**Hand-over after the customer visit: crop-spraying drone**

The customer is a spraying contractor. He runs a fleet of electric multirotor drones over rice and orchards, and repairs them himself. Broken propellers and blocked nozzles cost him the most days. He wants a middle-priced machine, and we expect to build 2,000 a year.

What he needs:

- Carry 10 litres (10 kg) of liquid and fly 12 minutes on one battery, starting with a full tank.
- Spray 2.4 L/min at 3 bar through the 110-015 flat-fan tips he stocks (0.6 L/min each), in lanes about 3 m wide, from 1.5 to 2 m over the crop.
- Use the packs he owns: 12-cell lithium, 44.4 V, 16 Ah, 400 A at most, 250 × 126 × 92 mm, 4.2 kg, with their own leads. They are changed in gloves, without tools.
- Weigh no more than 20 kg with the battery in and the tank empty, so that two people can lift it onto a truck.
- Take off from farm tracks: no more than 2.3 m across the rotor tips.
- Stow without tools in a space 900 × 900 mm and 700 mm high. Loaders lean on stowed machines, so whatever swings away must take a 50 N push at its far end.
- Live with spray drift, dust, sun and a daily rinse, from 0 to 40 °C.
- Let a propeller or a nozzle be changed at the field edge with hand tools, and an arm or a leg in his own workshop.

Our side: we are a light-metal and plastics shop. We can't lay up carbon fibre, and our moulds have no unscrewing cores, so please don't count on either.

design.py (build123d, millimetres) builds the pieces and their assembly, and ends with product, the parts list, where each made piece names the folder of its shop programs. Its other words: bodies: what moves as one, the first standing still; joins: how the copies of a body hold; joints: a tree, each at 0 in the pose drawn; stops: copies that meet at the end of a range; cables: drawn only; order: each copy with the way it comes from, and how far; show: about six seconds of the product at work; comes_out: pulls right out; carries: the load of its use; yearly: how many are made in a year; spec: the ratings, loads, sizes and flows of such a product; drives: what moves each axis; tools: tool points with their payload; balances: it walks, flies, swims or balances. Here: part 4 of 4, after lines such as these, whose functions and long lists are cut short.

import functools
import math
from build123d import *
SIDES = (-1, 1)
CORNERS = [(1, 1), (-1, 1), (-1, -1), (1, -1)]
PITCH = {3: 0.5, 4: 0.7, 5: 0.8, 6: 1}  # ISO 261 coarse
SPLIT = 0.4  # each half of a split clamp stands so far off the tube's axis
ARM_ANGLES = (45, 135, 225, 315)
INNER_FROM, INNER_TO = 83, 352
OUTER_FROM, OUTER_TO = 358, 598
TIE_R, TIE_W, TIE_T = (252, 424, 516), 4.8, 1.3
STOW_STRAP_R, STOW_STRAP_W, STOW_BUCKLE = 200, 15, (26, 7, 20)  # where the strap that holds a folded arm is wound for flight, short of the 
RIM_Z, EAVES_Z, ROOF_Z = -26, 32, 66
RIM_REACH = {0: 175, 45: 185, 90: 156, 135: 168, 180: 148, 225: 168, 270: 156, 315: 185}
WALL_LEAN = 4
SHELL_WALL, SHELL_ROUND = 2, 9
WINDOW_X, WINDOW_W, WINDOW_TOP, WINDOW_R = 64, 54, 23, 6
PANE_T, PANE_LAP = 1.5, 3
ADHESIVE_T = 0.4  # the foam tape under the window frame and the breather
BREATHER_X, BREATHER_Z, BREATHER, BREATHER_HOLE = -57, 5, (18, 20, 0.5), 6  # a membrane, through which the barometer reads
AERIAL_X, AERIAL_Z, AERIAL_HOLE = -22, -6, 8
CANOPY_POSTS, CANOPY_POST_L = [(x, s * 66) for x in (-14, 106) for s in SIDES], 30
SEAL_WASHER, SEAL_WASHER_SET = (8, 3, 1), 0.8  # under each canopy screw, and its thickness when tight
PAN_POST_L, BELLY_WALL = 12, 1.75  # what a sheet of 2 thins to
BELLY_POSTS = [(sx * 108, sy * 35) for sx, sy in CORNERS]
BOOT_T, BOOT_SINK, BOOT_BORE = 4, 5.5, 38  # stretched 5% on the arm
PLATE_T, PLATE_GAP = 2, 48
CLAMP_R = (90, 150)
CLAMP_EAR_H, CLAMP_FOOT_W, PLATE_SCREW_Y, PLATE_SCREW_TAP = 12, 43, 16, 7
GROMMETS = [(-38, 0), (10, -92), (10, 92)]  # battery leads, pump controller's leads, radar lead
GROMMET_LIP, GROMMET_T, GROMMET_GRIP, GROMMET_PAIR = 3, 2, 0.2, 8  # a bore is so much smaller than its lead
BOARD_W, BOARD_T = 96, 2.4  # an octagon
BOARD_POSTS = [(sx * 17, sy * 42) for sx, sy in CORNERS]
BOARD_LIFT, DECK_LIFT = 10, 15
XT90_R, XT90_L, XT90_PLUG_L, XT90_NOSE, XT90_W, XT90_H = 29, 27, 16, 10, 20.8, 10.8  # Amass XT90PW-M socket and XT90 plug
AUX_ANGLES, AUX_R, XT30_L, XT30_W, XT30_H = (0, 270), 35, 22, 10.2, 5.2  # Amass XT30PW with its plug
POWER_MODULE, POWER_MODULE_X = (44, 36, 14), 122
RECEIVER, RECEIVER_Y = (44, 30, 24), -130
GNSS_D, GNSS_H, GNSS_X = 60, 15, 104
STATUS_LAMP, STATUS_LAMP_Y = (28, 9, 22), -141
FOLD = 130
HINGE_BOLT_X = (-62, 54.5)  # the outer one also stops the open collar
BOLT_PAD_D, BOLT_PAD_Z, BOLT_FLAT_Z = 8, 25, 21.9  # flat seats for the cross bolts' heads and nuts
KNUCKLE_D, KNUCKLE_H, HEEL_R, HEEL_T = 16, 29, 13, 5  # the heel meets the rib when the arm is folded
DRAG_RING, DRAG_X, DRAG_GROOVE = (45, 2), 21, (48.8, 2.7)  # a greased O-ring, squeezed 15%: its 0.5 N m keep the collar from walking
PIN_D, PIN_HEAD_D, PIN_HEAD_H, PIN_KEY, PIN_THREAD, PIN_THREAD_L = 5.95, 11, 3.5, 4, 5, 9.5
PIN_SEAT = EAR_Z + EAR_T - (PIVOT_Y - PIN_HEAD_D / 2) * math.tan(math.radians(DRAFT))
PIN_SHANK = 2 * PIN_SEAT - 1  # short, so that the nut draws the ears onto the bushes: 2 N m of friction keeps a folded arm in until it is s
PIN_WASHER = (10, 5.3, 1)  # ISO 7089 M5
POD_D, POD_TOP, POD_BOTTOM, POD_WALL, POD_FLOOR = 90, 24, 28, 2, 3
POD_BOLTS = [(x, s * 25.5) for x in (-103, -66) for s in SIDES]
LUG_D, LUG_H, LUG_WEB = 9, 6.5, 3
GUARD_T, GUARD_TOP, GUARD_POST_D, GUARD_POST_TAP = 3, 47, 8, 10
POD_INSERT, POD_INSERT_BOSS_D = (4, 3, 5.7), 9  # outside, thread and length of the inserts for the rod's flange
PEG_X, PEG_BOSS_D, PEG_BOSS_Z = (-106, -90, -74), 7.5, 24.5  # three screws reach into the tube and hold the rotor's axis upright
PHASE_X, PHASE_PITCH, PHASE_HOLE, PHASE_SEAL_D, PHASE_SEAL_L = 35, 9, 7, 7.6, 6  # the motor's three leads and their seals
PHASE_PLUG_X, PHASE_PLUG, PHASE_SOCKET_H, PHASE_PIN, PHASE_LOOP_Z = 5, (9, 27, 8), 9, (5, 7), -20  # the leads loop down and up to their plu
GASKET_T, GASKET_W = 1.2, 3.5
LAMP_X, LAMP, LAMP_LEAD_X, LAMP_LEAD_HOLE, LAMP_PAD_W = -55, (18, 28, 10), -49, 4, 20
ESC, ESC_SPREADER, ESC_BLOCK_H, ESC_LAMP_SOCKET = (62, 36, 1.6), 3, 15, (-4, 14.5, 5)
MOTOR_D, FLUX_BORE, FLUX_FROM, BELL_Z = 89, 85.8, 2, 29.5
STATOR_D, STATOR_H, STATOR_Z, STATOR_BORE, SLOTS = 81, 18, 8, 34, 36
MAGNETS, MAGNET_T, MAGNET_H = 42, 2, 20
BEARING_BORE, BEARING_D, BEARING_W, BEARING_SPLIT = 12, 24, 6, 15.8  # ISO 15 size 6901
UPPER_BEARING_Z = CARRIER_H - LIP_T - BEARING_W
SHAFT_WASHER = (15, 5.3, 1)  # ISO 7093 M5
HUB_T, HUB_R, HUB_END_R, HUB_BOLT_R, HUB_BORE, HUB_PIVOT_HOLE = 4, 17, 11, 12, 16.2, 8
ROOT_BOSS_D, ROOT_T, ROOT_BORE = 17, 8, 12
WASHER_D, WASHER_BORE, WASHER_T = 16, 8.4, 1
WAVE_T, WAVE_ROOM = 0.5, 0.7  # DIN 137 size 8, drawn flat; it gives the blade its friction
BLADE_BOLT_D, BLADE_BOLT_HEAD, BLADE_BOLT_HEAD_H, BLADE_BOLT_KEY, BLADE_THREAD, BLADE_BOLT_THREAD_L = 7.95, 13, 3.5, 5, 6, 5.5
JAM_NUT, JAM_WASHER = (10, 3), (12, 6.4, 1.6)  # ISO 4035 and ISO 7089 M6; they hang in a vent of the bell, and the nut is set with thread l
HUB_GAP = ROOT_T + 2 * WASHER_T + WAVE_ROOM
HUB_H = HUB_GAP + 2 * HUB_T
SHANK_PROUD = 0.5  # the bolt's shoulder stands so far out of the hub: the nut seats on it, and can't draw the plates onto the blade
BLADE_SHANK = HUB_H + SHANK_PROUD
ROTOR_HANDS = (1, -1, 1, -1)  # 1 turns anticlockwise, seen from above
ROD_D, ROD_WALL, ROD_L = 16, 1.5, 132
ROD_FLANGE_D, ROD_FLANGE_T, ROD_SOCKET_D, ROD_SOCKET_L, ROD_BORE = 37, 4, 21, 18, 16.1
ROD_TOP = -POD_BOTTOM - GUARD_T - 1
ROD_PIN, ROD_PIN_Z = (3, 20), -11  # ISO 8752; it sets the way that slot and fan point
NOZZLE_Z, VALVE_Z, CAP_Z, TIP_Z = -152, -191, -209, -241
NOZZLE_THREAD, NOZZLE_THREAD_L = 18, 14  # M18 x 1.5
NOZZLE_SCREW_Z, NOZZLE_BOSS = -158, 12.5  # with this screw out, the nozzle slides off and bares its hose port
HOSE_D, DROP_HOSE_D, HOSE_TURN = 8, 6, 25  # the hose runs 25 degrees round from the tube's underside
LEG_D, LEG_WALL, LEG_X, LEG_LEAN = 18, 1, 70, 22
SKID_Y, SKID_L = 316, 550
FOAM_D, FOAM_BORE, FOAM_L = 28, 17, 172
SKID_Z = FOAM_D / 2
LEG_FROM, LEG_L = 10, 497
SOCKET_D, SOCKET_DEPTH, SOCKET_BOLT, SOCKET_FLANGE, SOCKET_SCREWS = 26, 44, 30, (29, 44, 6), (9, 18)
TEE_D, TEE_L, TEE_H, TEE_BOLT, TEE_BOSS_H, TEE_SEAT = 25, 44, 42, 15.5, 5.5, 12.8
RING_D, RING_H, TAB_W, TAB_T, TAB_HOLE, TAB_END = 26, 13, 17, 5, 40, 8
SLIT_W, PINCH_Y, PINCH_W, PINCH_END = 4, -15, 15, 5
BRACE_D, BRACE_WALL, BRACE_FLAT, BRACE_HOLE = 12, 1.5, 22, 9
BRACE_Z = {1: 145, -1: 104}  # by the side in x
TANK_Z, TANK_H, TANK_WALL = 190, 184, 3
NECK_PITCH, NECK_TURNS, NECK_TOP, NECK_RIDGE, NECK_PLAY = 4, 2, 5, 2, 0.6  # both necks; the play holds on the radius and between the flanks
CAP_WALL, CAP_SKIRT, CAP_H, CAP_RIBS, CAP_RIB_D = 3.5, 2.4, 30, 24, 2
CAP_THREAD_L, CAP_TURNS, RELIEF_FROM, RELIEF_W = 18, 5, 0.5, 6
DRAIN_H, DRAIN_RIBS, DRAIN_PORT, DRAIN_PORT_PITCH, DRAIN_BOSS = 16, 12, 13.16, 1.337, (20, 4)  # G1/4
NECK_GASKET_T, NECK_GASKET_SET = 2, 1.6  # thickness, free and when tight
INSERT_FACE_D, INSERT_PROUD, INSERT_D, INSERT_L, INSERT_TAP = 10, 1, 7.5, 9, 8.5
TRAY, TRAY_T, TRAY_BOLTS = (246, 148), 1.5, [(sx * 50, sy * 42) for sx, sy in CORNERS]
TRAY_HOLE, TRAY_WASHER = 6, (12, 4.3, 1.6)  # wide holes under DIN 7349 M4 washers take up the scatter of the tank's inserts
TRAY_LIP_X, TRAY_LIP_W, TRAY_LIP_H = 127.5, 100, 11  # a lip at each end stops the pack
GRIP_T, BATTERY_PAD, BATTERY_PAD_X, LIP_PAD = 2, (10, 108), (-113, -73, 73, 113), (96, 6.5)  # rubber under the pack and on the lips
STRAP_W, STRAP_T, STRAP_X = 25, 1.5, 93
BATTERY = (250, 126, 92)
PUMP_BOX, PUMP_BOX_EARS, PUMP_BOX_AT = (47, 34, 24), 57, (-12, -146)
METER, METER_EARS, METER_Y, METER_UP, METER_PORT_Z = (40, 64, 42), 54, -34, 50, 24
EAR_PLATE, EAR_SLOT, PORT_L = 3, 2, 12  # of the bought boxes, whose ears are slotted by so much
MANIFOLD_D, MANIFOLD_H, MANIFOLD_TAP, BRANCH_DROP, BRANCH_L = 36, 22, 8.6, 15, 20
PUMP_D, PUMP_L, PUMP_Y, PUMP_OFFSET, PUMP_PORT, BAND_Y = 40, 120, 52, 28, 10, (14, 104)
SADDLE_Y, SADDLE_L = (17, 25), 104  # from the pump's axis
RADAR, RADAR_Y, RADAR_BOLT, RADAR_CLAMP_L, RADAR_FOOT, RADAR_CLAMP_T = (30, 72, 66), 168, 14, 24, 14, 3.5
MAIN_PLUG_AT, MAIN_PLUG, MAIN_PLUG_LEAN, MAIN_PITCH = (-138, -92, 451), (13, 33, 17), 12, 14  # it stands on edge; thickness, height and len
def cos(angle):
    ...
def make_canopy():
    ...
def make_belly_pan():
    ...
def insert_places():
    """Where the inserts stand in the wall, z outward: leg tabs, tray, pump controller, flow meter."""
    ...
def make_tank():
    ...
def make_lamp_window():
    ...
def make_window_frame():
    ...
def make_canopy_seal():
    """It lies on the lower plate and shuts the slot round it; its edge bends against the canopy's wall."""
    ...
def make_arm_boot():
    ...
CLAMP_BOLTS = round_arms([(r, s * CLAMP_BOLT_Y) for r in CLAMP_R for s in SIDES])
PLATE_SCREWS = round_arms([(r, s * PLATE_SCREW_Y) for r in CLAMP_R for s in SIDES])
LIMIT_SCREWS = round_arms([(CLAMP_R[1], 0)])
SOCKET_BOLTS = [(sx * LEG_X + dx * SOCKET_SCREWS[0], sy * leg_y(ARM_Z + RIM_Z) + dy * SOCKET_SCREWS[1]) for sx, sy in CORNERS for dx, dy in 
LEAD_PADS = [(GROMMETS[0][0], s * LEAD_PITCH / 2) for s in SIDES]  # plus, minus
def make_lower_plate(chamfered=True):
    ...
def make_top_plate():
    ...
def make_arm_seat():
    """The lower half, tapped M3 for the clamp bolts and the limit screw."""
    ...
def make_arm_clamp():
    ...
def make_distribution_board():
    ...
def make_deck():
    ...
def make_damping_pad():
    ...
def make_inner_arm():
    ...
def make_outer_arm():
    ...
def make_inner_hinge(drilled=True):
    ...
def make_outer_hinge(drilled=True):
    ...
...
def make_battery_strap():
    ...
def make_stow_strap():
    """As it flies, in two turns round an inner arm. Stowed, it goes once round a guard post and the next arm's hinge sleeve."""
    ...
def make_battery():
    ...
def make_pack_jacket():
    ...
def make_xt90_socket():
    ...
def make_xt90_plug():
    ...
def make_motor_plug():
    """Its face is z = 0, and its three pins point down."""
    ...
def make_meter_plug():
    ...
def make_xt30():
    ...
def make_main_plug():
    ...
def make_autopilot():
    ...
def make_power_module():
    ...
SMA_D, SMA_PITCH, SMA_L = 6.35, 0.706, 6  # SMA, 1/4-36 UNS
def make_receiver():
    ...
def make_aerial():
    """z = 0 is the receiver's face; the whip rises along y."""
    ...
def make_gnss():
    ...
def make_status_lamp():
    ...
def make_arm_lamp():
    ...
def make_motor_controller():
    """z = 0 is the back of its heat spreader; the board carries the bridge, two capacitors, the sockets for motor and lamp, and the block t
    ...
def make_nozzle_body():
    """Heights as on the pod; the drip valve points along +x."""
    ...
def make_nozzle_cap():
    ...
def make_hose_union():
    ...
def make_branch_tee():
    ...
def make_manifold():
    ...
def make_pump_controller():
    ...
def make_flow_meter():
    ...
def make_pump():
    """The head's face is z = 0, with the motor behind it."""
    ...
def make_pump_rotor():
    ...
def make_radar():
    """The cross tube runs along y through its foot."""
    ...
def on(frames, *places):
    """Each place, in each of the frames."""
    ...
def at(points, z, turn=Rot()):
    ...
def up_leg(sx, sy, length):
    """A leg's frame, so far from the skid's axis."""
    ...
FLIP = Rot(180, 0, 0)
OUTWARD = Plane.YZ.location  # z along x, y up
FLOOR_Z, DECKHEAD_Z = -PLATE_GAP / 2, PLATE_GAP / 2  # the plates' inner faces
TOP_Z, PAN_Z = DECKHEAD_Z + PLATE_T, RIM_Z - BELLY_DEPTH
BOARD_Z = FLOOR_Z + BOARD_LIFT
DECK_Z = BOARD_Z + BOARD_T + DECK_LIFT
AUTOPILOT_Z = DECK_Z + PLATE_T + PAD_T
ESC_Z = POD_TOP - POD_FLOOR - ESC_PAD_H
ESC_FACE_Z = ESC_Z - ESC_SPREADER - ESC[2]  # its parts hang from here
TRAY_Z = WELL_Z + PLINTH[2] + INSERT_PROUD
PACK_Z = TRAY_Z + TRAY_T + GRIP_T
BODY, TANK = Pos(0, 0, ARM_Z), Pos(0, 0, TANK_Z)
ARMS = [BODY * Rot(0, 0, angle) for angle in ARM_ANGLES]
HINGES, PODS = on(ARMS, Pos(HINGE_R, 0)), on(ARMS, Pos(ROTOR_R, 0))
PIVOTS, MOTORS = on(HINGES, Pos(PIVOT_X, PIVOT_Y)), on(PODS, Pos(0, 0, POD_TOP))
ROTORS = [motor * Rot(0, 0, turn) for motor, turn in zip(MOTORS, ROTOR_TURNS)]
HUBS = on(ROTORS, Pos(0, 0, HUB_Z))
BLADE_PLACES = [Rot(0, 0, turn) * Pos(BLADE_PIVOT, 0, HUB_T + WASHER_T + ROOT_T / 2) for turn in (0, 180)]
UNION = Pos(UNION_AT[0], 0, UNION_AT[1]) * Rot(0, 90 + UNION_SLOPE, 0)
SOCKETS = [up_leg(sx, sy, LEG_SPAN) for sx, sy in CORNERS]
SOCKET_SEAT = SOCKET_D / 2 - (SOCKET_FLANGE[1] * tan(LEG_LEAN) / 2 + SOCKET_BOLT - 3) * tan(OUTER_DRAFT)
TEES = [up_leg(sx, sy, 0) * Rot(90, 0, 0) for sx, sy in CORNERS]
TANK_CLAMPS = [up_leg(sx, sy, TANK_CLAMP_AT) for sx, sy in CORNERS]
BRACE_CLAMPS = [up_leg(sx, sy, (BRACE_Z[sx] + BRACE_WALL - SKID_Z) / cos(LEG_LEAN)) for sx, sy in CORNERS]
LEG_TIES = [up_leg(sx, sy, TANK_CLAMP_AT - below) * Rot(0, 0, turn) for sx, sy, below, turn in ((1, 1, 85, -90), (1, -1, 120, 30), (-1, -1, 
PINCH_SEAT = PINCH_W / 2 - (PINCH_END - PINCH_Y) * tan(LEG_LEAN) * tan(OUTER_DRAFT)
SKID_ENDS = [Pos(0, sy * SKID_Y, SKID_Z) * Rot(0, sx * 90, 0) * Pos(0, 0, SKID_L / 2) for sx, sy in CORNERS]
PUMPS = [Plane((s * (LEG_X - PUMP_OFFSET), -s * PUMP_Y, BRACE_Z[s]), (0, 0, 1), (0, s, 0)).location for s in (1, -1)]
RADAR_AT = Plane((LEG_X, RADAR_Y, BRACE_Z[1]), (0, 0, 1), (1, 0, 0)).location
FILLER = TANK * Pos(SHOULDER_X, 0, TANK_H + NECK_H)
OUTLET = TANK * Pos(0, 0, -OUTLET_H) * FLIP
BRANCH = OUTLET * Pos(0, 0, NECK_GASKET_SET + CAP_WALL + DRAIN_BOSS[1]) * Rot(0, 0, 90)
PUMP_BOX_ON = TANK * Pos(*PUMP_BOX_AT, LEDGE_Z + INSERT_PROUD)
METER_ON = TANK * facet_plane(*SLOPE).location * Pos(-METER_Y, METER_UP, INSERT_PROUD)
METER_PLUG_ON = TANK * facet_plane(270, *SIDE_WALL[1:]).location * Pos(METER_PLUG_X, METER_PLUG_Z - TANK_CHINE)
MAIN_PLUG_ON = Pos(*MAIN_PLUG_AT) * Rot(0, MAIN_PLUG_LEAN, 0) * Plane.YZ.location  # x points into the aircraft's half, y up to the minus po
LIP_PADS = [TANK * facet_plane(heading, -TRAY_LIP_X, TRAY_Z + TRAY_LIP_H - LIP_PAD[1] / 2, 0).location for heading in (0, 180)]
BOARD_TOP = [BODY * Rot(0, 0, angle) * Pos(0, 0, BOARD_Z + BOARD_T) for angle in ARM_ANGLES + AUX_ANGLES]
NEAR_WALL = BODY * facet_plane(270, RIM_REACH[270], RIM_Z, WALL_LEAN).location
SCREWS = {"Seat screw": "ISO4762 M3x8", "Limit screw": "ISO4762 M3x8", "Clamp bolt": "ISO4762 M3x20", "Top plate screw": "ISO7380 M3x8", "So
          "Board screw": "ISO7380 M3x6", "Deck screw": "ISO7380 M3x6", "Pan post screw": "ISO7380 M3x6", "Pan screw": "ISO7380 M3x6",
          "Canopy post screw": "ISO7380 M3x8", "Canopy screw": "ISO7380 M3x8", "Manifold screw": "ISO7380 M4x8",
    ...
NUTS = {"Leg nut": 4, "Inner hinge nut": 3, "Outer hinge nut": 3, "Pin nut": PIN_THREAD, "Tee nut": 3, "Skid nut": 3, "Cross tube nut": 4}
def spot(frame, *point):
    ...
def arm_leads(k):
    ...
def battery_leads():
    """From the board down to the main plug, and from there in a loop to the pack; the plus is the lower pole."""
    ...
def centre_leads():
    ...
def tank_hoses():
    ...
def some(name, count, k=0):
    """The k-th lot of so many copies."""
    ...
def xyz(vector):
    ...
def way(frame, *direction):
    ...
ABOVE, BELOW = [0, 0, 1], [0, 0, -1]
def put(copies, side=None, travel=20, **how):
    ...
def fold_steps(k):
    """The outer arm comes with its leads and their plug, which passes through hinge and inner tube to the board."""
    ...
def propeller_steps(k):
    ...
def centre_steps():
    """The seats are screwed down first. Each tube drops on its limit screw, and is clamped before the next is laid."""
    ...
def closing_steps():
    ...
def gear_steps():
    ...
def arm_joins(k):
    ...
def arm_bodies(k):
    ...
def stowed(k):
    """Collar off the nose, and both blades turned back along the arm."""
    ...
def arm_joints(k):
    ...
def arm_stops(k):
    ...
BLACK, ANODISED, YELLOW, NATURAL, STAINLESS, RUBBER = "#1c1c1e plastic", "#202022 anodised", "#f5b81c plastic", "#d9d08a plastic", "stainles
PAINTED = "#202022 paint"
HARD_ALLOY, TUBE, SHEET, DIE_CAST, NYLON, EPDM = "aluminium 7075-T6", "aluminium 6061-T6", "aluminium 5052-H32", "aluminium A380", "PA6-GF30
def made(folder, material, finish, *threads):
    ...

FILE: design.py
def bought(name, material, finish, grams, *threads, **words):
    return {"bought": name, "material": material, "finish": finish, "grams": grams, **({"threads": list(threads)} if threads else {}), **words}


def thread(male, d, start, end, pitch=None):
    return {"male": male, "d": d, "pitch": pitch or PITCH[d], "from": list(start), "to": list(end)}


def standoff(length, stud=False):
    depth = min(length / 2, 8)
    foot = thread(stud, 3, (0, 0, 0), (0, 0, -STANDOFF_STUD if stud else depth))
    return bought(f"{'male-female ' * stud}hexagon standoff M3 x {length}", "aluminium 6061-T6", ANODISED, round(0.06 * length, 1), foot, thread(False, 3, (0, 0, length), (0, 0, length - depth)))


if __name__ == "__main__":
    screw = {name: make_screw(size) for name, size in SCREWS.items()}
    nut = {name: make_lock_nut(d) for name, d in NUTS.items()}
    arm_seat, arm_clamp, inner_arm, outer_arm, boot = make_arm_seat(), make_arm_clamp(), make_inner_arm(), make_outer_arm(), make_arm_boot()
    inner_hinge, outer_hinge, collar, pin, bush, tie = make_inner_hinge(), make_outer_hinge(), make_lock_collar(), make_hinge_pin(), make_pivot_bush(), make_cable_tie()
    pin_washer, drag_ring, seal_washer, lead_seal, leg_tie = make_pin_washer(), make_drag_ring(), make_seal_washer(), make_lead_seal(), make_leg_tie()

    upper_pod, lower_pod, pod_gasket, controller, motor_plug, lamp = make_upper_pod(), make_lower_pod(), make_pod_gasket(), make_motor_controller(), make_motor_plug(), make_arm_lamp()
    pod_insert, guard_base, guard_post, guard_rail = make_pod_insert(), make_guard_base(), make_guard_post(), make_guard_rail()
    flange, rod, rod_pin, nozzle, nozzle_cap, union = make_rod_flange(), make_drop_rod(), make_rod_pin(), make_nozzle_body(), make_nozzle_cap(), make_hose_union()
    carrier, stator, winding, spacer, inner_ring, outer_ring = make_stator_carrier(), make_stator(), make_winding(), make_bearing_spacer(), make_bearing_inner(), make_bearing_outer()
    bell, flux_ring, magnets, shaft, shaft_spacer, shaft_washer = make_bell(), make_flux_ring(), make_magnet_ring(), make_motor_shaft(), make_shaft_spacer(), make_shaft_washer()
    hub_plate, hub_spacer, blade_bolt, washer, wave_washer = make_hub_plate(), make_hub_spacer(), make_blade_bolt(), make_blade_washer(), make_wave_washer()
    ccw_blade, cw_blade, blade_bush, jam_washer, jam_nut = make_ccw_blade(), make_cw_blade(), make_blade_bush(), make_jam_washer(), make_jam_nut()
    socket, leg, leg_clamp, tee_half, skid, sleeve, plug = make_leg_socket(), make_leg(), make_leg_clamp(), make_tee_half(), make_skid(), make_foam_sleeve(), make_tube_plug()
    pump, pump_rotor, saddle, band_clamp = make_pump(), make_pump_rotor(), make_pump_saddle(), make_band_clamp()
    insert, tray_washer, strap, battery_pad, lip_pad = make_tank_insert(), make_tray_washer(), make_battery_strap(), make_battery_pad(), make_lip_pad()
    xt90_socket, xt90_plug, xt30, main_plug = make_xt90_socket(), make_xt90_plug(), make_xt30(), make_main_plug()
    board_post, deck_post = make_standoff(BOARD_LIFT), make_standoff(DECK_LIFT, True)
    stow_strap = make_stow_strap()
    canopy_post, pan_post = make_standoff(CANOPY_POST_L), make_standoff(PAN_POST_L)
    tie_places = [Pos(r, 0) * OUTWARD * Rot(0, 0, 180 + HOSE_TURN) for r in TIE_R]
    bearing_places = at([(0, 0)], 0) + at([(0, 0)], UPPER_BEARING_Z)
    tab_hole = LEVEL.location * Pos(0, TAB_HOLE)

    assembly = Compound(children=[
        BODY * Pos(0, 0, RIM_Z) * make_lower_plate(),  # Lower plate-1
        BODY * Pos(0, 0, DECKHEAD_Z) * make_top_plate(),  # Top plate-1
        BODY * make_canopy(),  # Canopy-1
        BODY * Pos(0, 0, RIM_Z) * make_belly_pan(),  # Belly pan-1
        BODY * Pos(0, 0, FLOOR_Z) * make_canopy_seal(),  # Canopy seal-1
        NEAR_WALL * Pos(WINDOW_X, 0.2, -SHELL_WALL - PANE_T) * make_lamp_window(),  # Lamp window-1
        NEAR_WALL * Pos(WINDOW_X, 0, ADHESIVE_T) * make_window_frame(),  # Window frame-1
        NEAR_WALL * Pos(BREATHER_X, (BREATHER_Z - RIM_Z) / cos(WALL_LEAN), ADHESIVE_T) * make_breather(),  # Breather-1
        *[place * arm_seat for place in on(ARMS, *[Pos(r, 0) * OUTWARD for r in CLAMP_R])],  # Arm seat
        *[place * arm_clamp for place in on(ARMS, *[Pos(r, 0) * OUTWARD * Rot(0, 0, 180) for r in CLAMP_R])],  # Arm clamp
        *[BODY * place * screw["Seat screw"] for place in at(PLATE_SCREWS, RIM_Z, FLIP)],  # Seat screw
        *[BODY * place * screw["Limit screw"] for place in at(LIMIT_SCREWS, RIM_Z, FLIP)],  # Limit screw
        *[BODY * place * screw["Clamp bolt"] for place in at(CLAMP_BOLTS, SPLIT + CLAMP_EAR_H)],  # Clamp bolt
        *[BODY * place * screw["Top plate screw"] for place in at(PLATE_SCREWS, TOP_Z)],  # Top plate screw
        *[BODY * place * canopy_post for place in at(CANOPY_POSTS, TOP_Z)],  # Canopy post
        *[BODY * place * screw["Canopy post screw"] for place in at(CANOPY_POSTS, DECKHEAD_Z, FLIP)],  # Canopy post screw
        *[BODY * place * seal_washer for place in at(CANOPY_POSTS, TOP_Z + CANOPY_POST_L + SHELL_WALL)],  # Seal washer
        *[BODY * place * screw["Canopy screw"] for place in at(CANOPY_POSTS, TOP_Z + CANOPY_POST_L + SHELL_WALL + SEAL_WASHER_SET)],  # Canopy screw
        *[BODY * place * pan_post for place in at(BELLY_POSTS, PAN_Z + BELLY_WALL)],  # Pan post
        *[BODY * place * screw["Pan post screw"] for place in at(BELLY_POSTS, FLOOR_Z)],  # Pan post screw
        *[BODY * place * screw["Pan screw"] for place in at(BELLY_POSTS, PAN_Z, FLIP)],  # Pan screw
        BODY * Pos(*GROMMETS[0], RIM_Z) * make_battery_grommet(),  # Battery grommet-1
        BODY * Pos(*GROMMETS[1], RIM_Z) * make_pump_grommet(),  # Pump grommet-1
        BODY * Pos(*GROMMETS[2], RIM_Z) * make_radar_grommet(),  # Radar grommet-1
        BODY * Pos(*LEAD_PADS[0], FLOOR_Z + GROMMET_T + TIE_W / 2) * make_lead_tie(),  # Lead tie-1
        BODY * Pos(0, 0, PAN_Z) * make_manifold(),  # Manifold-1
        BODY * Pos(0, 0, PAN_Z + BELLY_WALL) * screw["Manifold screw"],  # Manifold screw-1

        BODY * Pos(0, 0, BOARD_Z) * make_distribution_board(),  # Distribution board-1
        *[BODY * place * board_post for place in at(BOARD_POSTS, FLOOR_Z)],  # Board post
        *[BODY * place * screw["Board screw"] for place in at(BOARD_POSTS, RIM_Z, FLIP)],  # Board screw
        *[place * Pos(XT90_R, 0) * xt90_socket for place in BOARD_TOP[:4]],  # XT90 socket
        *[place * Pos(XT90_R + XT90_L, 0) * xt90_plug for place in BOARD_TOP[:4]],  # XT90 plug
        *[place * Pos(AUX_R, 0) * xt30 for place in BOARD_TOP[4:]],  # XT30 connector
        *[BODY * place * deck_post for place in at(BOARD_POSTS, BOARD_Z + BOARD_T)],  # Deck post
        BODY * Pos(0, 0, DECK_Z) * make_deck(),  # Deck-1
        *[BODY * place * screw["Deck screw"] for place in at(BOARD_POSTS, DECK_Z + PLATE_T)],  # Deck screw
        BODY * Pos(0, 0, DECK_Z + PLATE_T) * make_damping_pad(),  # Damping pad-1
        BODY * Pos(0, 0, AUTOPILOT_Z) * make_autopilot(),  # Flight controller-1
        BODY * Pos(POWER_MODULE_X, 0, FLOOR_Z) * make_power_module(),  # Power module-1
        BODY * Pos(AERIAL_X, RECEIVER_Y, FLOOR_Z) * make_receiver(),  # Receiver-1
        BODY * Pos(AERIAL_X, RECEIVER_Y - RECEIVER[1] / 2, AERIAL_Z) * Rot(90, 0, 0) * make_aerial(),  # Aerial-1
        BODY * Pos(GNSS_X, 0, TOP_Z) * make_gnss(),  # Satellite antenna-1
        BODY * Pos(WINDOW_X, STATUS_LAMP_Y, DECKHEAD_Z) * FLIP * make_status_lamp(),  # Status lamp-1

        *[place * inner_arm for place in on(ARMS, Pos(INNER_FROM, 0) * OUTWARD)],  # Inner arm
        *[arm * Pos(RIM_REACH[angle] - BOOT_SINK, 0) * OUTWARD * boot for arm, angle in zip(ARMS, ARM_ANGLES)],  # Arm boot
        *[place * inner_hinge for place in HINGES],  # Inner hinge
        *[place * screw["Inner hinge bolt"] for place in on(HINGES, Pos(HINGE_BOLT_X[0], 0, BOLT_PAD_Z))],  # Inner hinge bolt
        *[place * nut["Inner hinge nut"] for place in on(HINGES, Pos(HINGE_BOLT_X[0], 0, -BOLT_PAD_Z) * FLIP)],  # Inner hinge nut
        *[place * pin for place in on(PIVOTS, Pos(0, 0, PIN_SEAT))],  # Hinge pin
        *[place * pin_washer for place in on(PIVOTS, Pos(0, 0, -PIN_SEAT) * FLIP)],  # Pin washer
        *[place * nut["Pin nut"] for place in on(PIVOTS, Pos(0, 0, -PIN_SEAT - PIN_WASHER[2]) * FLIP)],  # Pin nut
        *[place * bush for place in on(PIVOTS, Pos(0, 0, KNUCKLE_H), Pos(0, 0, -KNUCKLE_H) * FLIP)],  # Pivot bush
        *[place * outer_hinge for place in HINGES],  # Outer hinge
        *[place * collar for place in on(HINGES, OUTWARD)],  # Lock collar
        *[place * drag_ring for place in on(HINGES, Pos(DRAG_X, 0) * OUTWARD)],  # Drag ring
        *[place * screw["Outer hinge bolt"] for place in on(HINGES, Pos(HINGE_BOLT_X[1], 0, BOLT_FLAT_Z))],  # Outer hinge bolt
        *[place * nut["Outer hinge nut"] for place in on(HINGES, Pos(HINGE_BOLT_X[1], 0, -BOLT_FLAT_Z) * FLIP)],  # Outer hinge nut
        *[place * outer_arm for place in on(ARMS, Pos(OUTER_FROM, 0) * OUTWARD)],  # Outer arm
        *[place * tie for place in on(ARMS, tie_places[0])],  # Inner tie
        *[place * tie for place in on(ARMS, *tie_places[1:])],  # Outer tie
        *[place * stow_strap for place in on(ARMS, Pos(STOW_STRAP_R, 0) * OUTWARD)],  # Stow strap

        *[place * upper_pod for place in PODS],  # Upper pod
        *[place * lower_pod for place in on(PODS, FLIP)],  # Lower pod
        *[place * pod_insert for place in on(PODS, *at(ROD_BOLTS, -POD_BOTTOM))],  # Threaded pod insert
        *[place * pod_gasket for place in on(PODS, Pos(0, 0, -GASKET_T / 2))],  # Pod gasket
        *[place * screw["Pod clamp screw"] for place in on(PODS, *at(POD_BOLTS, -SPLIT - LUG_H, FLIP))],  # Pod clamp screw
        *[place * screw["Pod screw"] for place in on(PODS, *at(POD_POSTS, -POD_BOTTOM - GUARD_T, FLIP))],  # Pod screw
        *[place * screw["Peg screw"] for place in on(PODS, *[Pos(x, 0, PEG_BOSS_Z) for x in PEG_X])],  # Peg screw
        *[place * lead_seal for place in on(PODS, *at(PHASE_LEADS, POD_TOP - (POD_FLOOR + PHASE_SEAL_L) / 2))],  # Lead seal
        *[place * controller for place in on(PODS, Pos(0, 0, ESC_Z) * FLIP)],  # Motor controller
        *[place * screw["Controller screw"] for place in on(PODS, *at(ESC_BOLTS, ESC_Z - ESC_SPREADER, FLIP))],  # Controller screw
        *[place * motor_plug for place in on(PODS, Pos(PHASE_PLUG_X, 0, ESC_FACE_Z - PHASE_SOCKET_H) * FLIP)],  # Motor plug
        *[place * lamp for place in on([PODS[0], PODS[3]], Pos(LAMP_X, 0, -POD_TOP) * FLIP)],  # Red lamp
        *[place * lamp for place in on(PODS[1:3], Pos(LAMP_X, 0, -POD_TOP) * FLIP)],  # Green lamp
        *[place * guard_base for place in on(PODS, Pos(0, 0, -POD_BOTTOM - GUARD_T))],  # Guard base
        *[place * guard_post for place in on(PODS, *at(GUARD_POSTS, -POD_BOTTOM))],  # Guard post
        *[place * guard_rail for place in on(PODS, Pos(0, 0, GUARD_TOP))],  # Guard rail
        *[place * screw["Guard foot screw"] for place in on(PODS, *at(GUARD_POSTS, -POD_BOTTOM - GUARD_T, FLIP))],  # Guard foot screw
        *[place * screw["Guard top screw"] for place in on(PODS, *at(GUARD_POSTS, GUARD_TOP + GUARD_T))],  # Guard top screw
        *[place * flange for place in on(PODS, Pos(0, 0, -POD_BOTTOM - GUARD_T))],  # Rod flange
        *[place * screw["Flange screw"] for place in on(PODS, *at(ROD_BOLTS, -POD_BOTTOM - GUARD_T - ROD_FLANGE_T, FLIP))],  # Flange screw
        *[place * rod for place in on(PODS, Pos(0, 0, ROD_TOP - ROD_L))],  # Drop rod
        *[place * rod_pin for place in on(PODS, Pos(0, 0, ROD_PIN_Z - POD_BOTTOM - GUARD_T) * OUTWARD)],  # Rod pin
        *[place * nozzle for place in PODS],  # Nozzle
        *[place * screw["Nozzle screw"] for place in on(PODS, Pos(-NOZZLE_BOSS, 0, NOZZLE_SCREW_Z) * Rot(0, -90, 0))],  # Nozzle screw
        *[place * nozzle_cap for place in PODS],  # Nozzle cap
        *[place * union for place in on(PODS, UNION)],  # Hose union

        *[place * carrier for place in MOTORS],  # Stator carrier
        *[place * screw["Motor screw"] for place in on(MOTORS, *at(FOOT_BOLTS, -POD_FLOOR, FLIP))],  # Motor screw
        *[place * stator for place in on(MOTORS, Pos(0, 0, STATOR_Z))],  # Stator
        *[place * winding for place in on(MOTORS, Pos(0, 0, STATOR_Z))],  # Winding
        *[place * outer_ring for place in on(MOTORS, *bearing_places)],  # Bearing outer ring
        *[place * inner_ring for place in on(MOTORS, *bearing_places)],  # Bearing inner ring
        *[place * spacer for place in on(MOTORS, Pos(0, 0, BEARING_W))],  # Bearing spacer
        *[place * shaft for place in ROTORS],  # Motor shaft
        *[place * shaft_spacer for place in on(ROTORS, Pos(0, 0, BEARING_W))],  # Shaft spacer
        *[place * shaft_washer for place in on(ROTORS, FLIP)],  # Shaft washer
        *[place * screw["Shaft screw"] for place in on(ROTORS, Pos(0, 0, -SHAFT_WASHER[2]) * FLIP)],  # Shaft screw
        *[place * bell for place in on(ROTORS, Pos(0, 0, BELL_Z))],  # Bell
        *[place * flux_ring for place in on(ROTORS, Pos(0, 0, FLUX_FROM))],  # Flux ring
        *[place * magnets for place in on(ROTORS, Pos(0, 0, STATOR_Z + (STATOR_H - MAGNET_H) / 2))],  # Magnet ring

        *[place * hub_plate for place in HUBS],  # Hub base
        *[place * hub_spacer for place in on(HUBS, Pos(0, 0, HUB_T))],  # Hub spacer
        *[place * hub_plate for place in on(HUBS, Pos(0, 0, HUB_T + HUB_GAP))],  # Hub cap
        *[place * screw["Hub screw"] for place in on(HUBS, *at(HUB_BOLTS, HUB_H))],  # Hub screw
        *[place * blade_bolt for place in on(HUBS, *at(BLADE_PIVOTS, HUB_H))],  # Blade bolt
        *[place * washer for place in on(HUBS, *at(BLADE_PIVOTS, HUB_T))],  # Lower blade washer
        *[place * washer for place in on(HUBS, *at(BLADE_PIVOTS, HUB_T + WASHER_T + ROOT_T))],  # Upper blade washer
        *[place * wave_washer for place in on(HUBS, *at(BLADE_PIVOTS, HUB_T + HUB_GAP - WAVE_ROOM))],  # Wave washer
        *[place * blade_bush for place in on(HUBS, *at(BLADE_PIVOTS, HUB_T + WASHER_T))],  # Blade bush
        *[place * jam_washer for place in on(HUBS, *at(BLADE_PIVOTS, -SHANK_PROUD, FLIP))],  # Jam washer
        *[place * jam_nut for place in on(HUBS, *at(BLADE_PIVOTS, -SHANK_PROUD - JAM_WASHER[2], FLIP))],  # Jam nut
        *[place * ccw_blade for place in on(HUBS[0::2], *BLADE_PLACES)],  # CCW blade
        *[place * cw_blade for place in on(HUBS[1::2], *BLADE_PLACES)],  # CW blade

        *[place * socket for place in SOCKETS],  # Leg socket
        *[BODY * place * screw["Socket screw"] for place in at(SOCKET_BOLTS, FLOOR_Z)],  # Socket screw
        *[up_leg(sx, sy, LEG_FROM) * leg for sx, sy in CORNERS],  # Leg
        *[place * screw["Leg bolt"] for place in on(SOCKETS, Pos(SOCKET_SEAT, 0, -SOCKET_BOLT) * Rot(0, 90, 0))],  # Leg bolt
        *[place * nut["Leg nut"] for place in on(SOCKETS, Pos(-SOCKET_SEAT, 0, -SOCKET_BOLT) * Rot(0, -90, 0))],  # Leg nut
        *[place * leg_tie for place in LEG_TIES],  # Leg tie
        *[place * leg_clamp for place in TANK_CLAMPS + BRACE_CLAMPS],  # Leg clamp
        *[place * screw["Pinch screw"] for place in on(TANK_CLAMPS + BRACE_CLAMPS, Pos(PINCH_SEAT, PINCH_Y, PINCH_Z) * Rot(0, 90, 0))],  # Pinch screw
        *[place * screw["Tank screw"] for place in on(TANK_CLAMPS, tab_hole * Pos(0, 0, TAB_T))],  # Tank screw
        Pos(LEG_X, 0, BRACE_Z[1]) * Rot(0, 0, 90) * make_upper_cross_tube(),  # Upper cross tube-1
        Pos(-LEG_X, 0, BRACE_Z[-1]) * Rot(0, 0, 90) * make_lower_cross_tube(),  # Lower cross tube-1
        *[place * screw["Cross tube bolt"] for place in on(BRACE_CLAMPS, tab_hole * Pos(0, 0, -2 * BRACE_WALL) * FLIP)],  # Cross tube bolt
        *[place * nut["Cross tube nut"] for place in on(BRACE_CLAMPS, tab_hole * Pos(0, 0, TAB_T))],  # Cross tube nut
        *[place * tee_half for place in on(TEES, Pos(), Rot(0, 180, 0))],  # Tee half
        *[place * screw["Tee bolt"] for place in on(TEES, *at(TEE_BOLTS, SPLIT + TEE_BOSS_H))],  # Tee bolt
        *[place * nut["Tee nut"] for place in on(TEES, *at(TEE_BOLTS, -SPLIT - TEE_BOSS_H, FLIP))],  # Tee nut
        *[Pos(-SKID_L / 2, s * SKID_Y, SKID_Z) * Rot(s * LEG_LEAN, 0, 0) * OUTWARD * skid for s in (1, -1)],  # Skid
        *[place * screw["Skid bolt"] for place in on(TEES, Pos(0, 0, TEE_SEAT))],  # Skid bolt
        *[place * nut["Skid nut"] for place in on(TEES, Pos(0, 0, -TEE_SEAT) * FLIP)],  # Skid nut
        *[place * sleeve for place in on(SKID_ENDS, Pos(0, 0, -FOAM_L))],  # Foam sleeve
        *[place * plug for place in SKID_ENDS],  # Tube plug

        TANK * make_tank(),  # Tank-1
        *[TANK * place * insert for place in insert_places()],  # Threaded tank insert
        FILLER * make_strainer(),  # Strainer-1
        FILLER * make_filler_gasket(),  # Filler gasket-1
        FILLER * Pos(0, 0, NECK_GASKET_SET) * make_filler_cap(),  # Filler cap-1
        FILLER * Pos(0, 0, NECK_GASKET_SET) * make_vent_valve(),  # Vent valve-1
        OUTLET * make_suction_filter(),  # Suction filter-1
        OUTLET * make_outlet_gasket(),  # Outlet gasket-1
        OUTLET * Pos(0, 0, NECK_GASKET_SET) * make_outlet_cap(),  # Outlet cap-1
        BRANCH * make_branch_tee(),  # Branch tee-1
        PUMP_BOX_ON * make_pump_controller(),  # Pump controller-1
        *[PUMP_BOX_ON * Pos(s * PUMP_BOX_EARS / 2, 0, EAR_PLATE) * screw["Box screw"] for s in SIDES],  # Box screw
        METER_ON * make_flow_meter(),  # Flow meter-1
        METER_PLUG_ON * make_meter_plug(),  # Meter plug-1
        *[METER_ON * Pos(s * METER_EARS / 2, 0, EAR_PLATE) * screw["Meter screw"] for s in SIDES],  # Meter screw
        *[place * pump for place in PUMPS],  # Pump
        *[place * pump_rotor for place in PUMPS],  # Pump rotor
        *[place * saddle for place in on(PUMPS, Pos(0, 0, -(sum(BAND_Y) + SADDLE_L) / 2))],  # Pump saddle
        *[place * band_clamp for place in on(PUMPS, *[Pos(0, 0, -y) for y in BAND_Y])],  # Band clamp
        RADAR_AT * make_radar(),  # Radar-1
        RADAR_AT * FLIP * make_radar_clamp(),  # Radar clamp-1
        *[RADAR_AT * FLIP * Pos(s * RADAR_BOLT, 0, SPLIT + RADAR_CLAMP_T) * screw["Radar screw"] for s in SIDES],  # Radar screw

        TANK * Pos(0, 0, TRAY_Z) * make_battery_tray(),  # Battery tray-1
        *[TANK * place * tray_washer for place in at(TRAY_BOLTS, TRAY_Z + TRAY_T)],  # Tray washer
        *[TANK * place * screw["Tray screw"] for place in at(TRAY_BOLTS, TRAY_Z + TRAY_T + TRAY_WASHER[2])],  # Tray screw
        *[TANK * Pos(x, 0, TRAY_Z + TRAY_T) * battery_pad for x in BATTERY_PAD_X],  # Battery pad
        *[place * lip_pad for place in LIP_PADS],  # Lip pad
        TANK * Pos(0, 0, PACK_Z) * make_battery(),  # Battery-1
        TANK * Pos(0, 0, PACK_Z) * make_pack_jacket(),  # Pack jacket-1
        *[TANK * Pos(s * STRAP_X, 0, TRAY_Z) * strap for s in SIDES],  # Battery strap
        MAIN_PLUG_ON * Pos(0, 0, -MAIN_PLUG[0] / 2) * main_plug,  # Main socket-1
        MAIN_PLUG_ON * Rot(0, 180, 0) * Pos(0, 0, -MAIN_PLUG[0] / 2) * main_plug,  # Main plug-1
    ])

WOUND_STATOR = "wound stator 8118, 36 slots, 100 rpm/V, 61 V 80 A"
PUMP = "diaphragm pump with DC motor 12 V 3 A, 2 L/min at 3.5 bar, with a bypass valve that opens at 4.5 bar"
MAIN_CONNECTOR = "anti-spark connector with 8 mm contacts, 110 A, 300 A peak"
PACK = "lithium-polymer pack 12S 44.4 V 16 Ah 25C, with its own lead, a balance socket, protection and thermistor"
THRUST = 147  # newtons, of one rotor at full power

product = {
    "name": "Crop-spraying quadcopter, 10 litres",
    "yearly": 2000,
    "pieces": {
        "Lower plate": made("lower_plate", HARD_ALLOY, ANODISED),
        "Top plate": made("top_plate", HARD_ALLOY, ANODISED),
        "Canopy": made("canopy", "ASA", YELLOW),
        "Belly pan": made("belly_pan", "ASA", YELLOW),
        "Canopy seal": made("canopy_seal", EPDM, RUBBER),
        "Lamp window": made("lamp_window", "acrylic", "#5c6660 plastic"),
        "Window frame": made("window_frame", "ABS", BLACK),
        "Arm seat": made("arm_seat", TUBE, ANODISED),
        "Arm clamp": made("arm_clamp", TUBE, ANODISED),
        "Arm boot": made("arm_boot", EPDM, RUBBER),
        "Distribution board": made("distribution_board", "FR4", "black plastic"),
        "Deck": made("deck", TUBE, ANODISED),
        "Damping pad": made("damping_pad", "foam", "dark grey plastic"),
        "Inner arm": made("inner_arm", TUBE, ANODISED),
        "Outer arm": made("outer_arm", TUBE, ANODISED),
        "Inner hinge": made("inner_hinge", NYLON, BLACK),
        "Outer hinge": made("outer_hinge", NYLON, BLACK),
        "Lock collar": made("lock_collar", NYLON, BLACK),
        "Hinge pin": made("hinge_pin", "stainless steel 304", STAINLESS, thread(True, PIN_THREAD, (0, 0, -PIN_SHANK), (0, 0, -PIN_SHANK - PIN_THREAD_L))),
        "Upper pod": made("upper_pod", DIE_CAST, PAINTED),
        "Lower pod": made("lower_pod", NYLON, BLACK),
        "Pod gasket": made("pod_gasket", "foam", RUBBER),  # closed-cell
        "Guard base": made("guard_base", HARD_ALLOY, ANODISED),
        "Guard rail": made("guard_rail", TUBE, ANODISED),
        "Guard post": made("guard_post", TUBE, ANODISED),
        "Rod flange": made("rod_flange", TUBE, "#9c1c24 anodised"),
        "Drop rod": made("drop_rod", TUBE, ANODISED),
        "Stator carrier": made("stator_carrier", TUBE, ANODISED),
        "Bearing spacer": made("bearing_spacer", TUBE, "aluminium"),
        "Shaft spacer": made("shaft_spacer", TUBE, "aluminium"),
        "Motor shaft": made("motor_shaft", "stainless steel 420", STAINLESS),
        "Bell": made("bell", TUBE, ANODISED),
        "Flux ring": made("flux_ring", "mild steel S235", PAINTED),
        "Hub base": made("hub_plate", TUBE, ANODISED),
        "Hub spacer": made("hub_spacer", TUBE, ANODISED),
        "Hub cap": made("hub_plate", TUBE, ANODISED),
        "Blade bolt": made("blade_bolt", "stainless steel 304", STAINLESS, thread(True, BLADE_THREAD, (0, 0, -BLADE_SHANK), (0, 0, -BLADE_SHANK - BLADE_BOLT_THREAD_L))),
        "CCW blade": made("ccw_blade", NYLON, BLACK),
        "CW blade": made("cw_blade", NYLON, BLACK),
        "Leg socket": made("leg_socket", DIE_CAST, PAINTED),
        "Leg": made("leg", HARD_ALLOY, ANODISED),
        "Leg clamp": made("leg_clamp", DIE_CAST, PAINTED),
        "Upper cross tube": made("upper_cross_tube", SHEET, ANODISED),
        "Lower cross tube": made("lower_cross_tube", SHEET, ANODISED),
        "Tee half": made("tee_half", NYLON, BLACK),
        "Skid": made("skid", HARD_ALLOY, ANODISED),
        "Foam sleeve": made("foam_sleeve", "foam", "#2a2a2a plastic"),
        "Tank": made("tank", "HDPE", NATURAL),
        "Filler cap": made("filler_cap", "PP", NATURAL),
        "Outlet cap": made("outlet_cap", "PP", BLACK, thread(False, DRAIN_PORT, (0, 0, 0), (0, 0, CAP_WALL + DRAIN_BOSS[1]), DRAIN_PORT_PITCH)),
        "Filler gasket": made("filler_gasket", EPDM, RUBBER),
        "Outlet gasket": made("outlet_gasket", EPDM, RUBBER),
        "Strainer": made("strainer", "PP", BLACK),
        "Pump saddle": made("pump_saddle", EPDM, RUBBER),
        "Radar clamp": made("radar_clamp", NYLON, BLACK),
        "Battery tray": made("battery_tray", SHEET, ANODISED),
        "Battery pad": made("battery_pad", EPDM, RUBBER),
        "Lip pad": made("lip_pad", EPDM, RUBBER),

        **{name: {"bought": size} for name, size in SCREWS.items()},

        **{name: {"bought": f"ISO10511 M{d}"} for name, d in NUTS.items()},
        "Canopy post": standoff(CANOPY_POST_L),
        "Pan post": standoff(PAN_POST_L),
        "Board post": standoff(BOARD_LIFT),
        "Deck post": standoff(DECK_LIFT, True),
        "Pin washer": {"bought": "ISO7089 M5"},
        "Jam nut": {"bought": "ISO4035 M6"},
        "Jam washer": {"bought": "ISO7089 M6"},
        "Wave washer": {"bought": "DIN137 M8"},
        "Drag ring": {"bought": f"ORING {DRAG_RING[0]}x{DRAG_RING[1]}"},
        "Bearing inner ring": {"bought": "BEARING 6901"},
        "Bearing outer ring": {"bought": "BEARING 6901"},
        "Shaft washer": bought("large washer ISO 7093, 5.3 x 15 x 1", "stainless steel 304", STAINLESS, 1.2),
        "Tray washer": bought("thick washer DIN 7349, 4.3 x 12 x 1.6", "stainless steel 304", STAINLESS, 1.2),
        "Rod pin": bought("spring pin ISO 8752, 3 x 20", "stainless spring steel 301", STAINLESS, 0.7),
        "Blade bush": bought("sintered bronze bush 8 x 12 x 8", "sintered bronze", "bronze", 3.4),
        "Pivot bush": bought("flanged plain bush 6 x 8 x 8, polymer", "acetal (POM)", "dark grey plastic", 0.4),
        "Lower blade washer": bought("nylon washer 8.4 x 16 x 1", "PA6", "white plastic", 0.2),
        "Upper blade washer": bought("nylon washer 8.4 x 16 x 1", "PA6", "white plastic", 0.2),
        "Battery grommet": bought("slit cable grommet for a 32 mm hole, two leads of 6 mm", EPDM, RUBBER, 6, flexible=True),
        "Pump grommet": bought("slit cable grommet for a 25 mm hole, leads of 5 and 4 mm", EPDM, RUBBER, 4, flexible=True),
        "Radar grommet": bought("slit cable grommet for a 25 mm hole, one lead of 3 mm", EPDM, RUBBER, 4, flexible=True),
        "Seal washer": bought("rubber sealing washer 3 x 8 x 1", EPDM, RUBBER, 0.1),
        "Breather": bought("self-adhesive vent 18 x 20, a membrane on a polyester carrier", "PET", BLACK, 0.2),
        "Lead seal": bought("single-wire seal for a 4.5 mm lead in a 7 mm hole", "silicone", RUBBER, 0.2),
        "Vent valve": bought("umbrella check valve 14 mm, opens at 5 mbar", "silicone", "white plastic", 0.2),
        "Threaded tank insert": bought("knurled heat-set insert M4 x 10, blind and flanged, for a 7.5 mm hole", "brass C360", "brass", 3.2, thread(False, 4, (0, 0, INSERT_PROUD), (0, 0, INSERT_PROUD - INSERT_TAP))),
        "Threaded pod insert": bought("knurled heat-set insert M3 x 5.7, for a 4 mm hole", "brass C360", "brass", 0.3, thread(False, 3, (0, 0, 0), (0, 0, POD_INSERT[2]))),
        "Suction filter": bought("tank outlet filter 23 x 28, 50 mesh", "PP", "#2a55a0 plastic", 3),
        "Tube plug": bought("rubber end plug for 18 x 1 tube, wide head", EPDM, RUBBER, 3),
        **{name: bought("cable tie 4.8 x 200, nylon, 220 N", "PA6", finish, 1.2, flexible=True)
           for name, finish in (("Inner tie", "#8a8a80 plastic"), ("Outer tie", "#8a8a80 plastic"), ("Leg tie", BLACK), ("Lead tie", BLACK))},
        "Band clamp": bought("worm-drive hose clip 40-60, 9 mm band", "stainless steel 304", STAINLESS, 16, flexible=True),
        "Battery strap": bought("hook-and-loop strap 25 x 600 with buckle", "fabric", BLACK, 18, flexible=True),
        "Stow strap": bought("polyester webbing strap 15 x 1.5, 275 round when closed, with a side-release buckle and no adjuster, 200 N", "fabric", BLACK, 10, flexible=True),
        "Stator": bought(WOUND_STATOR, "electrical steel M270-35A", "#3f6b4a paint", 250),
        "Winding": bought(WOUND_STATOR, "copper", "copper", 135),
        "Magnet ring": bought("rotor magnets N42SH for motor 8118, set of 42", "neodymium", "nickel", 68),
        "Motor controller": bought("brushless motor controller for 6S to 14S packs, 61 V 80 A, surge-proof to 100 V, field-oriented, with a 12 V lamp output, potted", "FR4", BLACK, 85),
        "Motor plug": bought("keyed three-pole motor plug, 5 mm contacts, 80 A", "PA6", "yellow plastic", 6),
        "Red lamp": bought("navigation lamp, red LED 12 V 1 W", "PC", "#ff4a3a plastic", 6),
        "Green lamp": bought("navigation lamp, green LED 12 V 1 W", "PC", "#5aff7a plastic", 6),
        "Nozzle": bought("nozzle body with drip valve and 100-mesh strainer, for 16 mm tube, push-in port for 6 mm hose", "PA6", BLACK, 38,
                         thread(True, NOZZLE_THREAD, (0, 0, CAP_Z), (0, 0, CAP_Z - NOZZLE_THREAD_L), 1.5), thread(False, 3, (-NOZZLE_BOSS, 0, NOZZLE_SCREW_Z), (-ROD_BORE / 2, 0, NOZZLE_SCREW_Z))),
        "Nozzle cap": bought("nozzle cap with flat-fan tip 110-015, 0.6 L/min at 3 bar", "acetal (POM)", "#12905a plastic", 12,
                             thread(False, NOZZLE_THREAD, (0, 0, CAP_Z), (0, 0, CAP_Z - NOZZLE_THREAD_L), 1.5)),
        "Hose union": bought("push-in reducing union 8 to 6 mm", "acetal (POM)", BLACK, 5),
        "Branch tee": bought("push-in branch tee G1/4 to 6 mm", "acetal (POM)", BLACK, 18, thread(True, DRAIN_PORT, (0, 0, 0), (0, 0, -7), DRAIN_PORT_PITCH)),
        "Manifold": bought("push-in manifold, five ports of 8 mm", "acetal (POM)", BLACK, 32, thread(False, 4, (0, 0, 0), (0, 0, -MANIFOLD_TAP))),
        "Pump": bought(PUMP, "PP-GF30", BLACK, 190),
        "Pump rotor": bought(PUMP, "steel", "steel", 90),
        "Flow meter": bought("turbine flow meter 5 V, 0.2 to 5 L/min, two inlets", "PP", BLACK, 70),
        "Meter plug": bought("sealed three-pole in-line plug and socket, 5 A, with a latch", "PA6", BLACK, 8),
        "Pump controller": bought("pump controller for packs to 61 V, surge-proof to 100 V, two outputs of 12 V 5 A, 10 A peak, and a flow meter input", "ABS", "#e6d8c8 plastic", 55),
        "Radar": bought("radar module 24 GHz, 12 V 3 W", "PC", "#4a4a4e plastic", 110, *[thread(False, 4, (s * RADAR_BOLT, 0, SPLIT), (s * RADAR_BOLT, 0, 10)) for s in SIDES]),
        "Flight controller": bought("flight controller with inertial unit and barometer, 5 V 3 W", "aluminium 6061-T6", ANODISED, 90),
        "Power module": bought("power module for packs to 61 V, surge-proof to 100 V, outputs of 5 V 3 A and 12 V 1 A", "aluminium 6061-T6", ANODISED, 40),
        "Receiver": bought("radio receiver 2.4 GHz, 5 V 1 W", "ABS", BLACK, 25,
                           thread(False, SMA_D, *[(0, along - RECEIVER[1] / 2, AERIAL_Z + PLATE_GAP / 2) for along in (0, SMA_L + 1)], SMA_PITCH)),
        "Aerial": bought("whip aerial 2.4 GHz, SMA elbow", "TPE", BLACK, 8, thread(True, SMA_D, (0, 0, 0), (0, 0, -SMA_L), SMA_PITCH)),
        "Satellite antenna": bought("satellite receiver with antenna and compass, 5 V 0.5 W", "ABS", BLACK, 42),
        "Status lamp": bought("status lamp, RGB LED 5 V 1 W", "PC", "white plastic", 10),
        "XT90 socket": bought("Amass XT90PW-M board socket, 90 A", "PA6", "yellow plastic", 9),
        "XT90 plug": bought("Amass XT90 plug, 90 A", "PA6", "yellow plastic", 7),
        "XT30 connector": bought("Amass XT30PW-F board socket with its plug, 30 A", "PA6", "yellow plastic", 3),
        "Main socket": bought(MAIN_CONNECTOR, "PA6", "#f0903a plastic", 8),
        "Main plug": bought(MAIN_CONNECTOR, "PA6", "#f0903a plastic", 8),
        "Battery": bought(PACK, "PC-ABS", BLACK, 4000),
        "Pack jacket": bought(PACK, "aluminium 6063-T6", "aluminium", 200),
    },
    "bodies": {"frame": [], **{name: copies for k in range(4) for name, copies in arm_bodies(k).items()},
               "pump 1": ["Pump rotor-1"], "pump 2": ["Pump rotor-2"], "filler cap": ["Filler cap-1", "Vent valve-1", "Filler gasket-1"]},
    "joins": [join for k in range(4) for join in arm_joins(k)] + [
        ["Canopy seal-1", "Lower plate-1", "glue"], ["Satellite antenna-1", "Top plate-1", "glue"], ["Status lamp-1", "Top plate-1", "glue"], ["Suction filter-1", "Tank-1", "press"],
        ["Receiver-1", "Lower plate-1", "glue"], ["Power module-1", "Lower plate-1", "glue"], ["Damping pad-1", "Deck-1", "glue"], ["Flight controller-1", "Damping pad-1", "glue"],
        *[[copy, "Canopy-1", "glue"] for copy in ("Lamp window-1", "Window frame-1", "Breather-1")], *[[copy, "Battery tray-1", "glue"] for copy in some("Battery pad", 4) + some("Lip pad", 2)],
        ["Radar clamp-1", "Upper cross tube-1", "clamp"], ["Radar-1", "Upper cross tube-1", "clamp"],
        *[[copy, "Distribution board-1", "solder"] for copy in some("XT30 connector", 2)], *[[copy, "Tank-1", "press"] for copy in some("Threaded tank insert", 12)],
        *[[f"{name} grommet-1", "Lower plate-1", "snap"] for name in ("Battery", "Pump", "Radar")], ["Filler gasket-1", "Filler cap-1", "snap"],
        *[[copy, host, "clamp"] for k, tube in enumerate(("Upper cross tube-1", "Lower cross tube-1")) for copy in some("Band clamp", 2, k) for host in (tube, f"Pump saddle-{k + 1}", f"Pump-{k + 1}")],
        ["Vent valve-1", "Filler cap-1", "snap"], *[[copy, f"Leg-{n}", "tie"] for copy, n in zip(some("Leg tie", 3), (1, 4, 3))],
        *[[copy, "Battery-1", "tie"] for copy in some("Battery strap", 2)]],
    "joints": [joint for k in range(4) for joint in arm_joints(k)] + [
        *[{"name": f"pump {k + 1}", "type": "hinge", "on": "frame", "moves": f"pump {k + 1}", "at": xyz(spot(pump, 0, 0, -PUMP_L / 2)), "axis": way(pump, 0, 0, 1)} for k, pump in enumerate(PUMPS)],
        {"name": "filler cap", "type": "screw", "on": "frame", "moves": "filler cap", "at": xyz(FILLER.position), "axis": ABOVE, "pitch": NECK_PITCH,
         "range": [0, 360 * CAP_TURNS], "comes_out": True}],
    "stops": [stop for k in range(4) for stop in arm_stops(k)],
    "drives": [{"joint": f"rotor {n}", "by": [f"Stator-{n}", f"Magnet ring-{n}"], "rated": 2.8, "peak": 6.5, "speed": 26640} for n in (1, 2, 3, 4)]
    + [{"joint": f"pump {n}", "by": [f"Pump-{n}", f"Pump rotor-{n}"], "rated": 0.06, "peak": 0.2, "speed": 21600} for n in (1, 2)],
    "tools": [{"on": "Tank-1", "at": [0, 0, TANK_Z + TANK_H / 2], "payload_kg": 10}],
    "balances": True,
    # 44.4 V (50.4 when full), 74 A in hover with a full tank, 275 A at the motors' peak: one pack of 400 A, 8 AWG leads, an anti-spark plug,
    #   which isolates the aircraft, and the distribution board. Its suppressor clamps at 82 V; all that hangs on it stands 100 V.
    #   The pack carries its own protection; there is no main fuse, which would stop the rotors in flight.
    #   Each motor controller (19 A in hover, 68 A at peak): an XT90 socket and two 12 AWG leads through its arm; a plug and three 12 AWG leads to the winding, a lead to the lamp.
    #   Power module and pump controller: an XT30 socket each, behind a fuse on the board that breaks 1500 A.
    # 12 V, twice 5 A and 10 A at peak, from the pump controller: a lead to each pump.
    # 5 V, 3 A, and 12 V, 1 A, from the power module: the flight controller, and through its signal leads the satellite antenna, receiver, status lamp and radar.
    # Signals from the flight controller: one lead to each motor controller, one to the pump controller, which also reads the flow meter.
    # The motors run without encoders or brakes; the radio disarms them.
    # Liquid, 2.4 L/min at 3 bar: tank, suction filter, tee, two pumps, flow meter, manifold, and on each arm a union, a drip valve and a tip.
    #   With tips blocked, the pumps' bypass valves hold the line at 4.5 bar.
    "cables": [cable for k in range(4) for cable in arm_leads(k)] + battery_leads() + centre_leads() + tank_hoses(),
    "order": centre_steps() + gear_steps() + [step for k in range(4) for step in fold_steps(k)]
    + [put(some("Hose union", 4), BELOW), put(some("Inner tie", 4) + some("Outer tie", 8) + some("Leg tie", 3) + some("Stow strap", 4), in_place="tied"), *closing_steps(),
       put(["Battery-1", "Pack jacket-1"], path=[[0, 0, TRAY_LIP_H - TRAY_T - 1], [-1.5 * BATTERY[0], 0, 0]]), put(some("Battery strap", 2), in_place="threaded"),
       put(["Main socket-1", "Main plug-1"], [-1, 0, 0], 60)]
    + [step for k in range(4) for step in propeller_steps(k)],
    "show": [{"move": {joint: value for k in range(4) for joint, value in stowed(k).items()}, "seconds": 1},
             {"move": {f"fold {n}": FOLD for n in (1, 2, 3, 4)}, "seconds": 1},
             {"move": {f"fold {n}": 0 for n in (1, 2, 3, 4)}, "seconds": 1},
             {"move": {joint: 0 for k in range(4) for joint in stowed(k)}, "seconds": 1},
             {"move": {**{f"rotor {k + 1}": hand * 1800 for k, hand in enumerate(ROTOR_HANDS)}, "pump 1": 1800, "pump 2": 1800}, "light": True, "seconds": 2.5, "steady": True}],
    "carries": [{"on": ["Tank-1"], "newtons": 98}],
    "spec": {"grams": 16200,
             "volts": 44.4, "watts": 2900, "run_hours": 0.2,  # the mean, as the tank empties
             "flows": [{"of": "water", "bar": 0.03, "in": xyz(spot(FILLER, 0, 0, -5)), "out": xyz(spot(BRANCH, BRANCH_L - 3, 0, BRANCH_DROP)), "bore": 3}],  # from here on it runs in the hoses
             "loads": [{"on": f"Upper pod-{n}", "newtons": THRUST, "way": ABOVE} for n in (1, 2, 3, 4)]
             + [{"on": "Tank-1", "newtons": 225, "way": BELOW}]},  # the liquid at full thrust
}
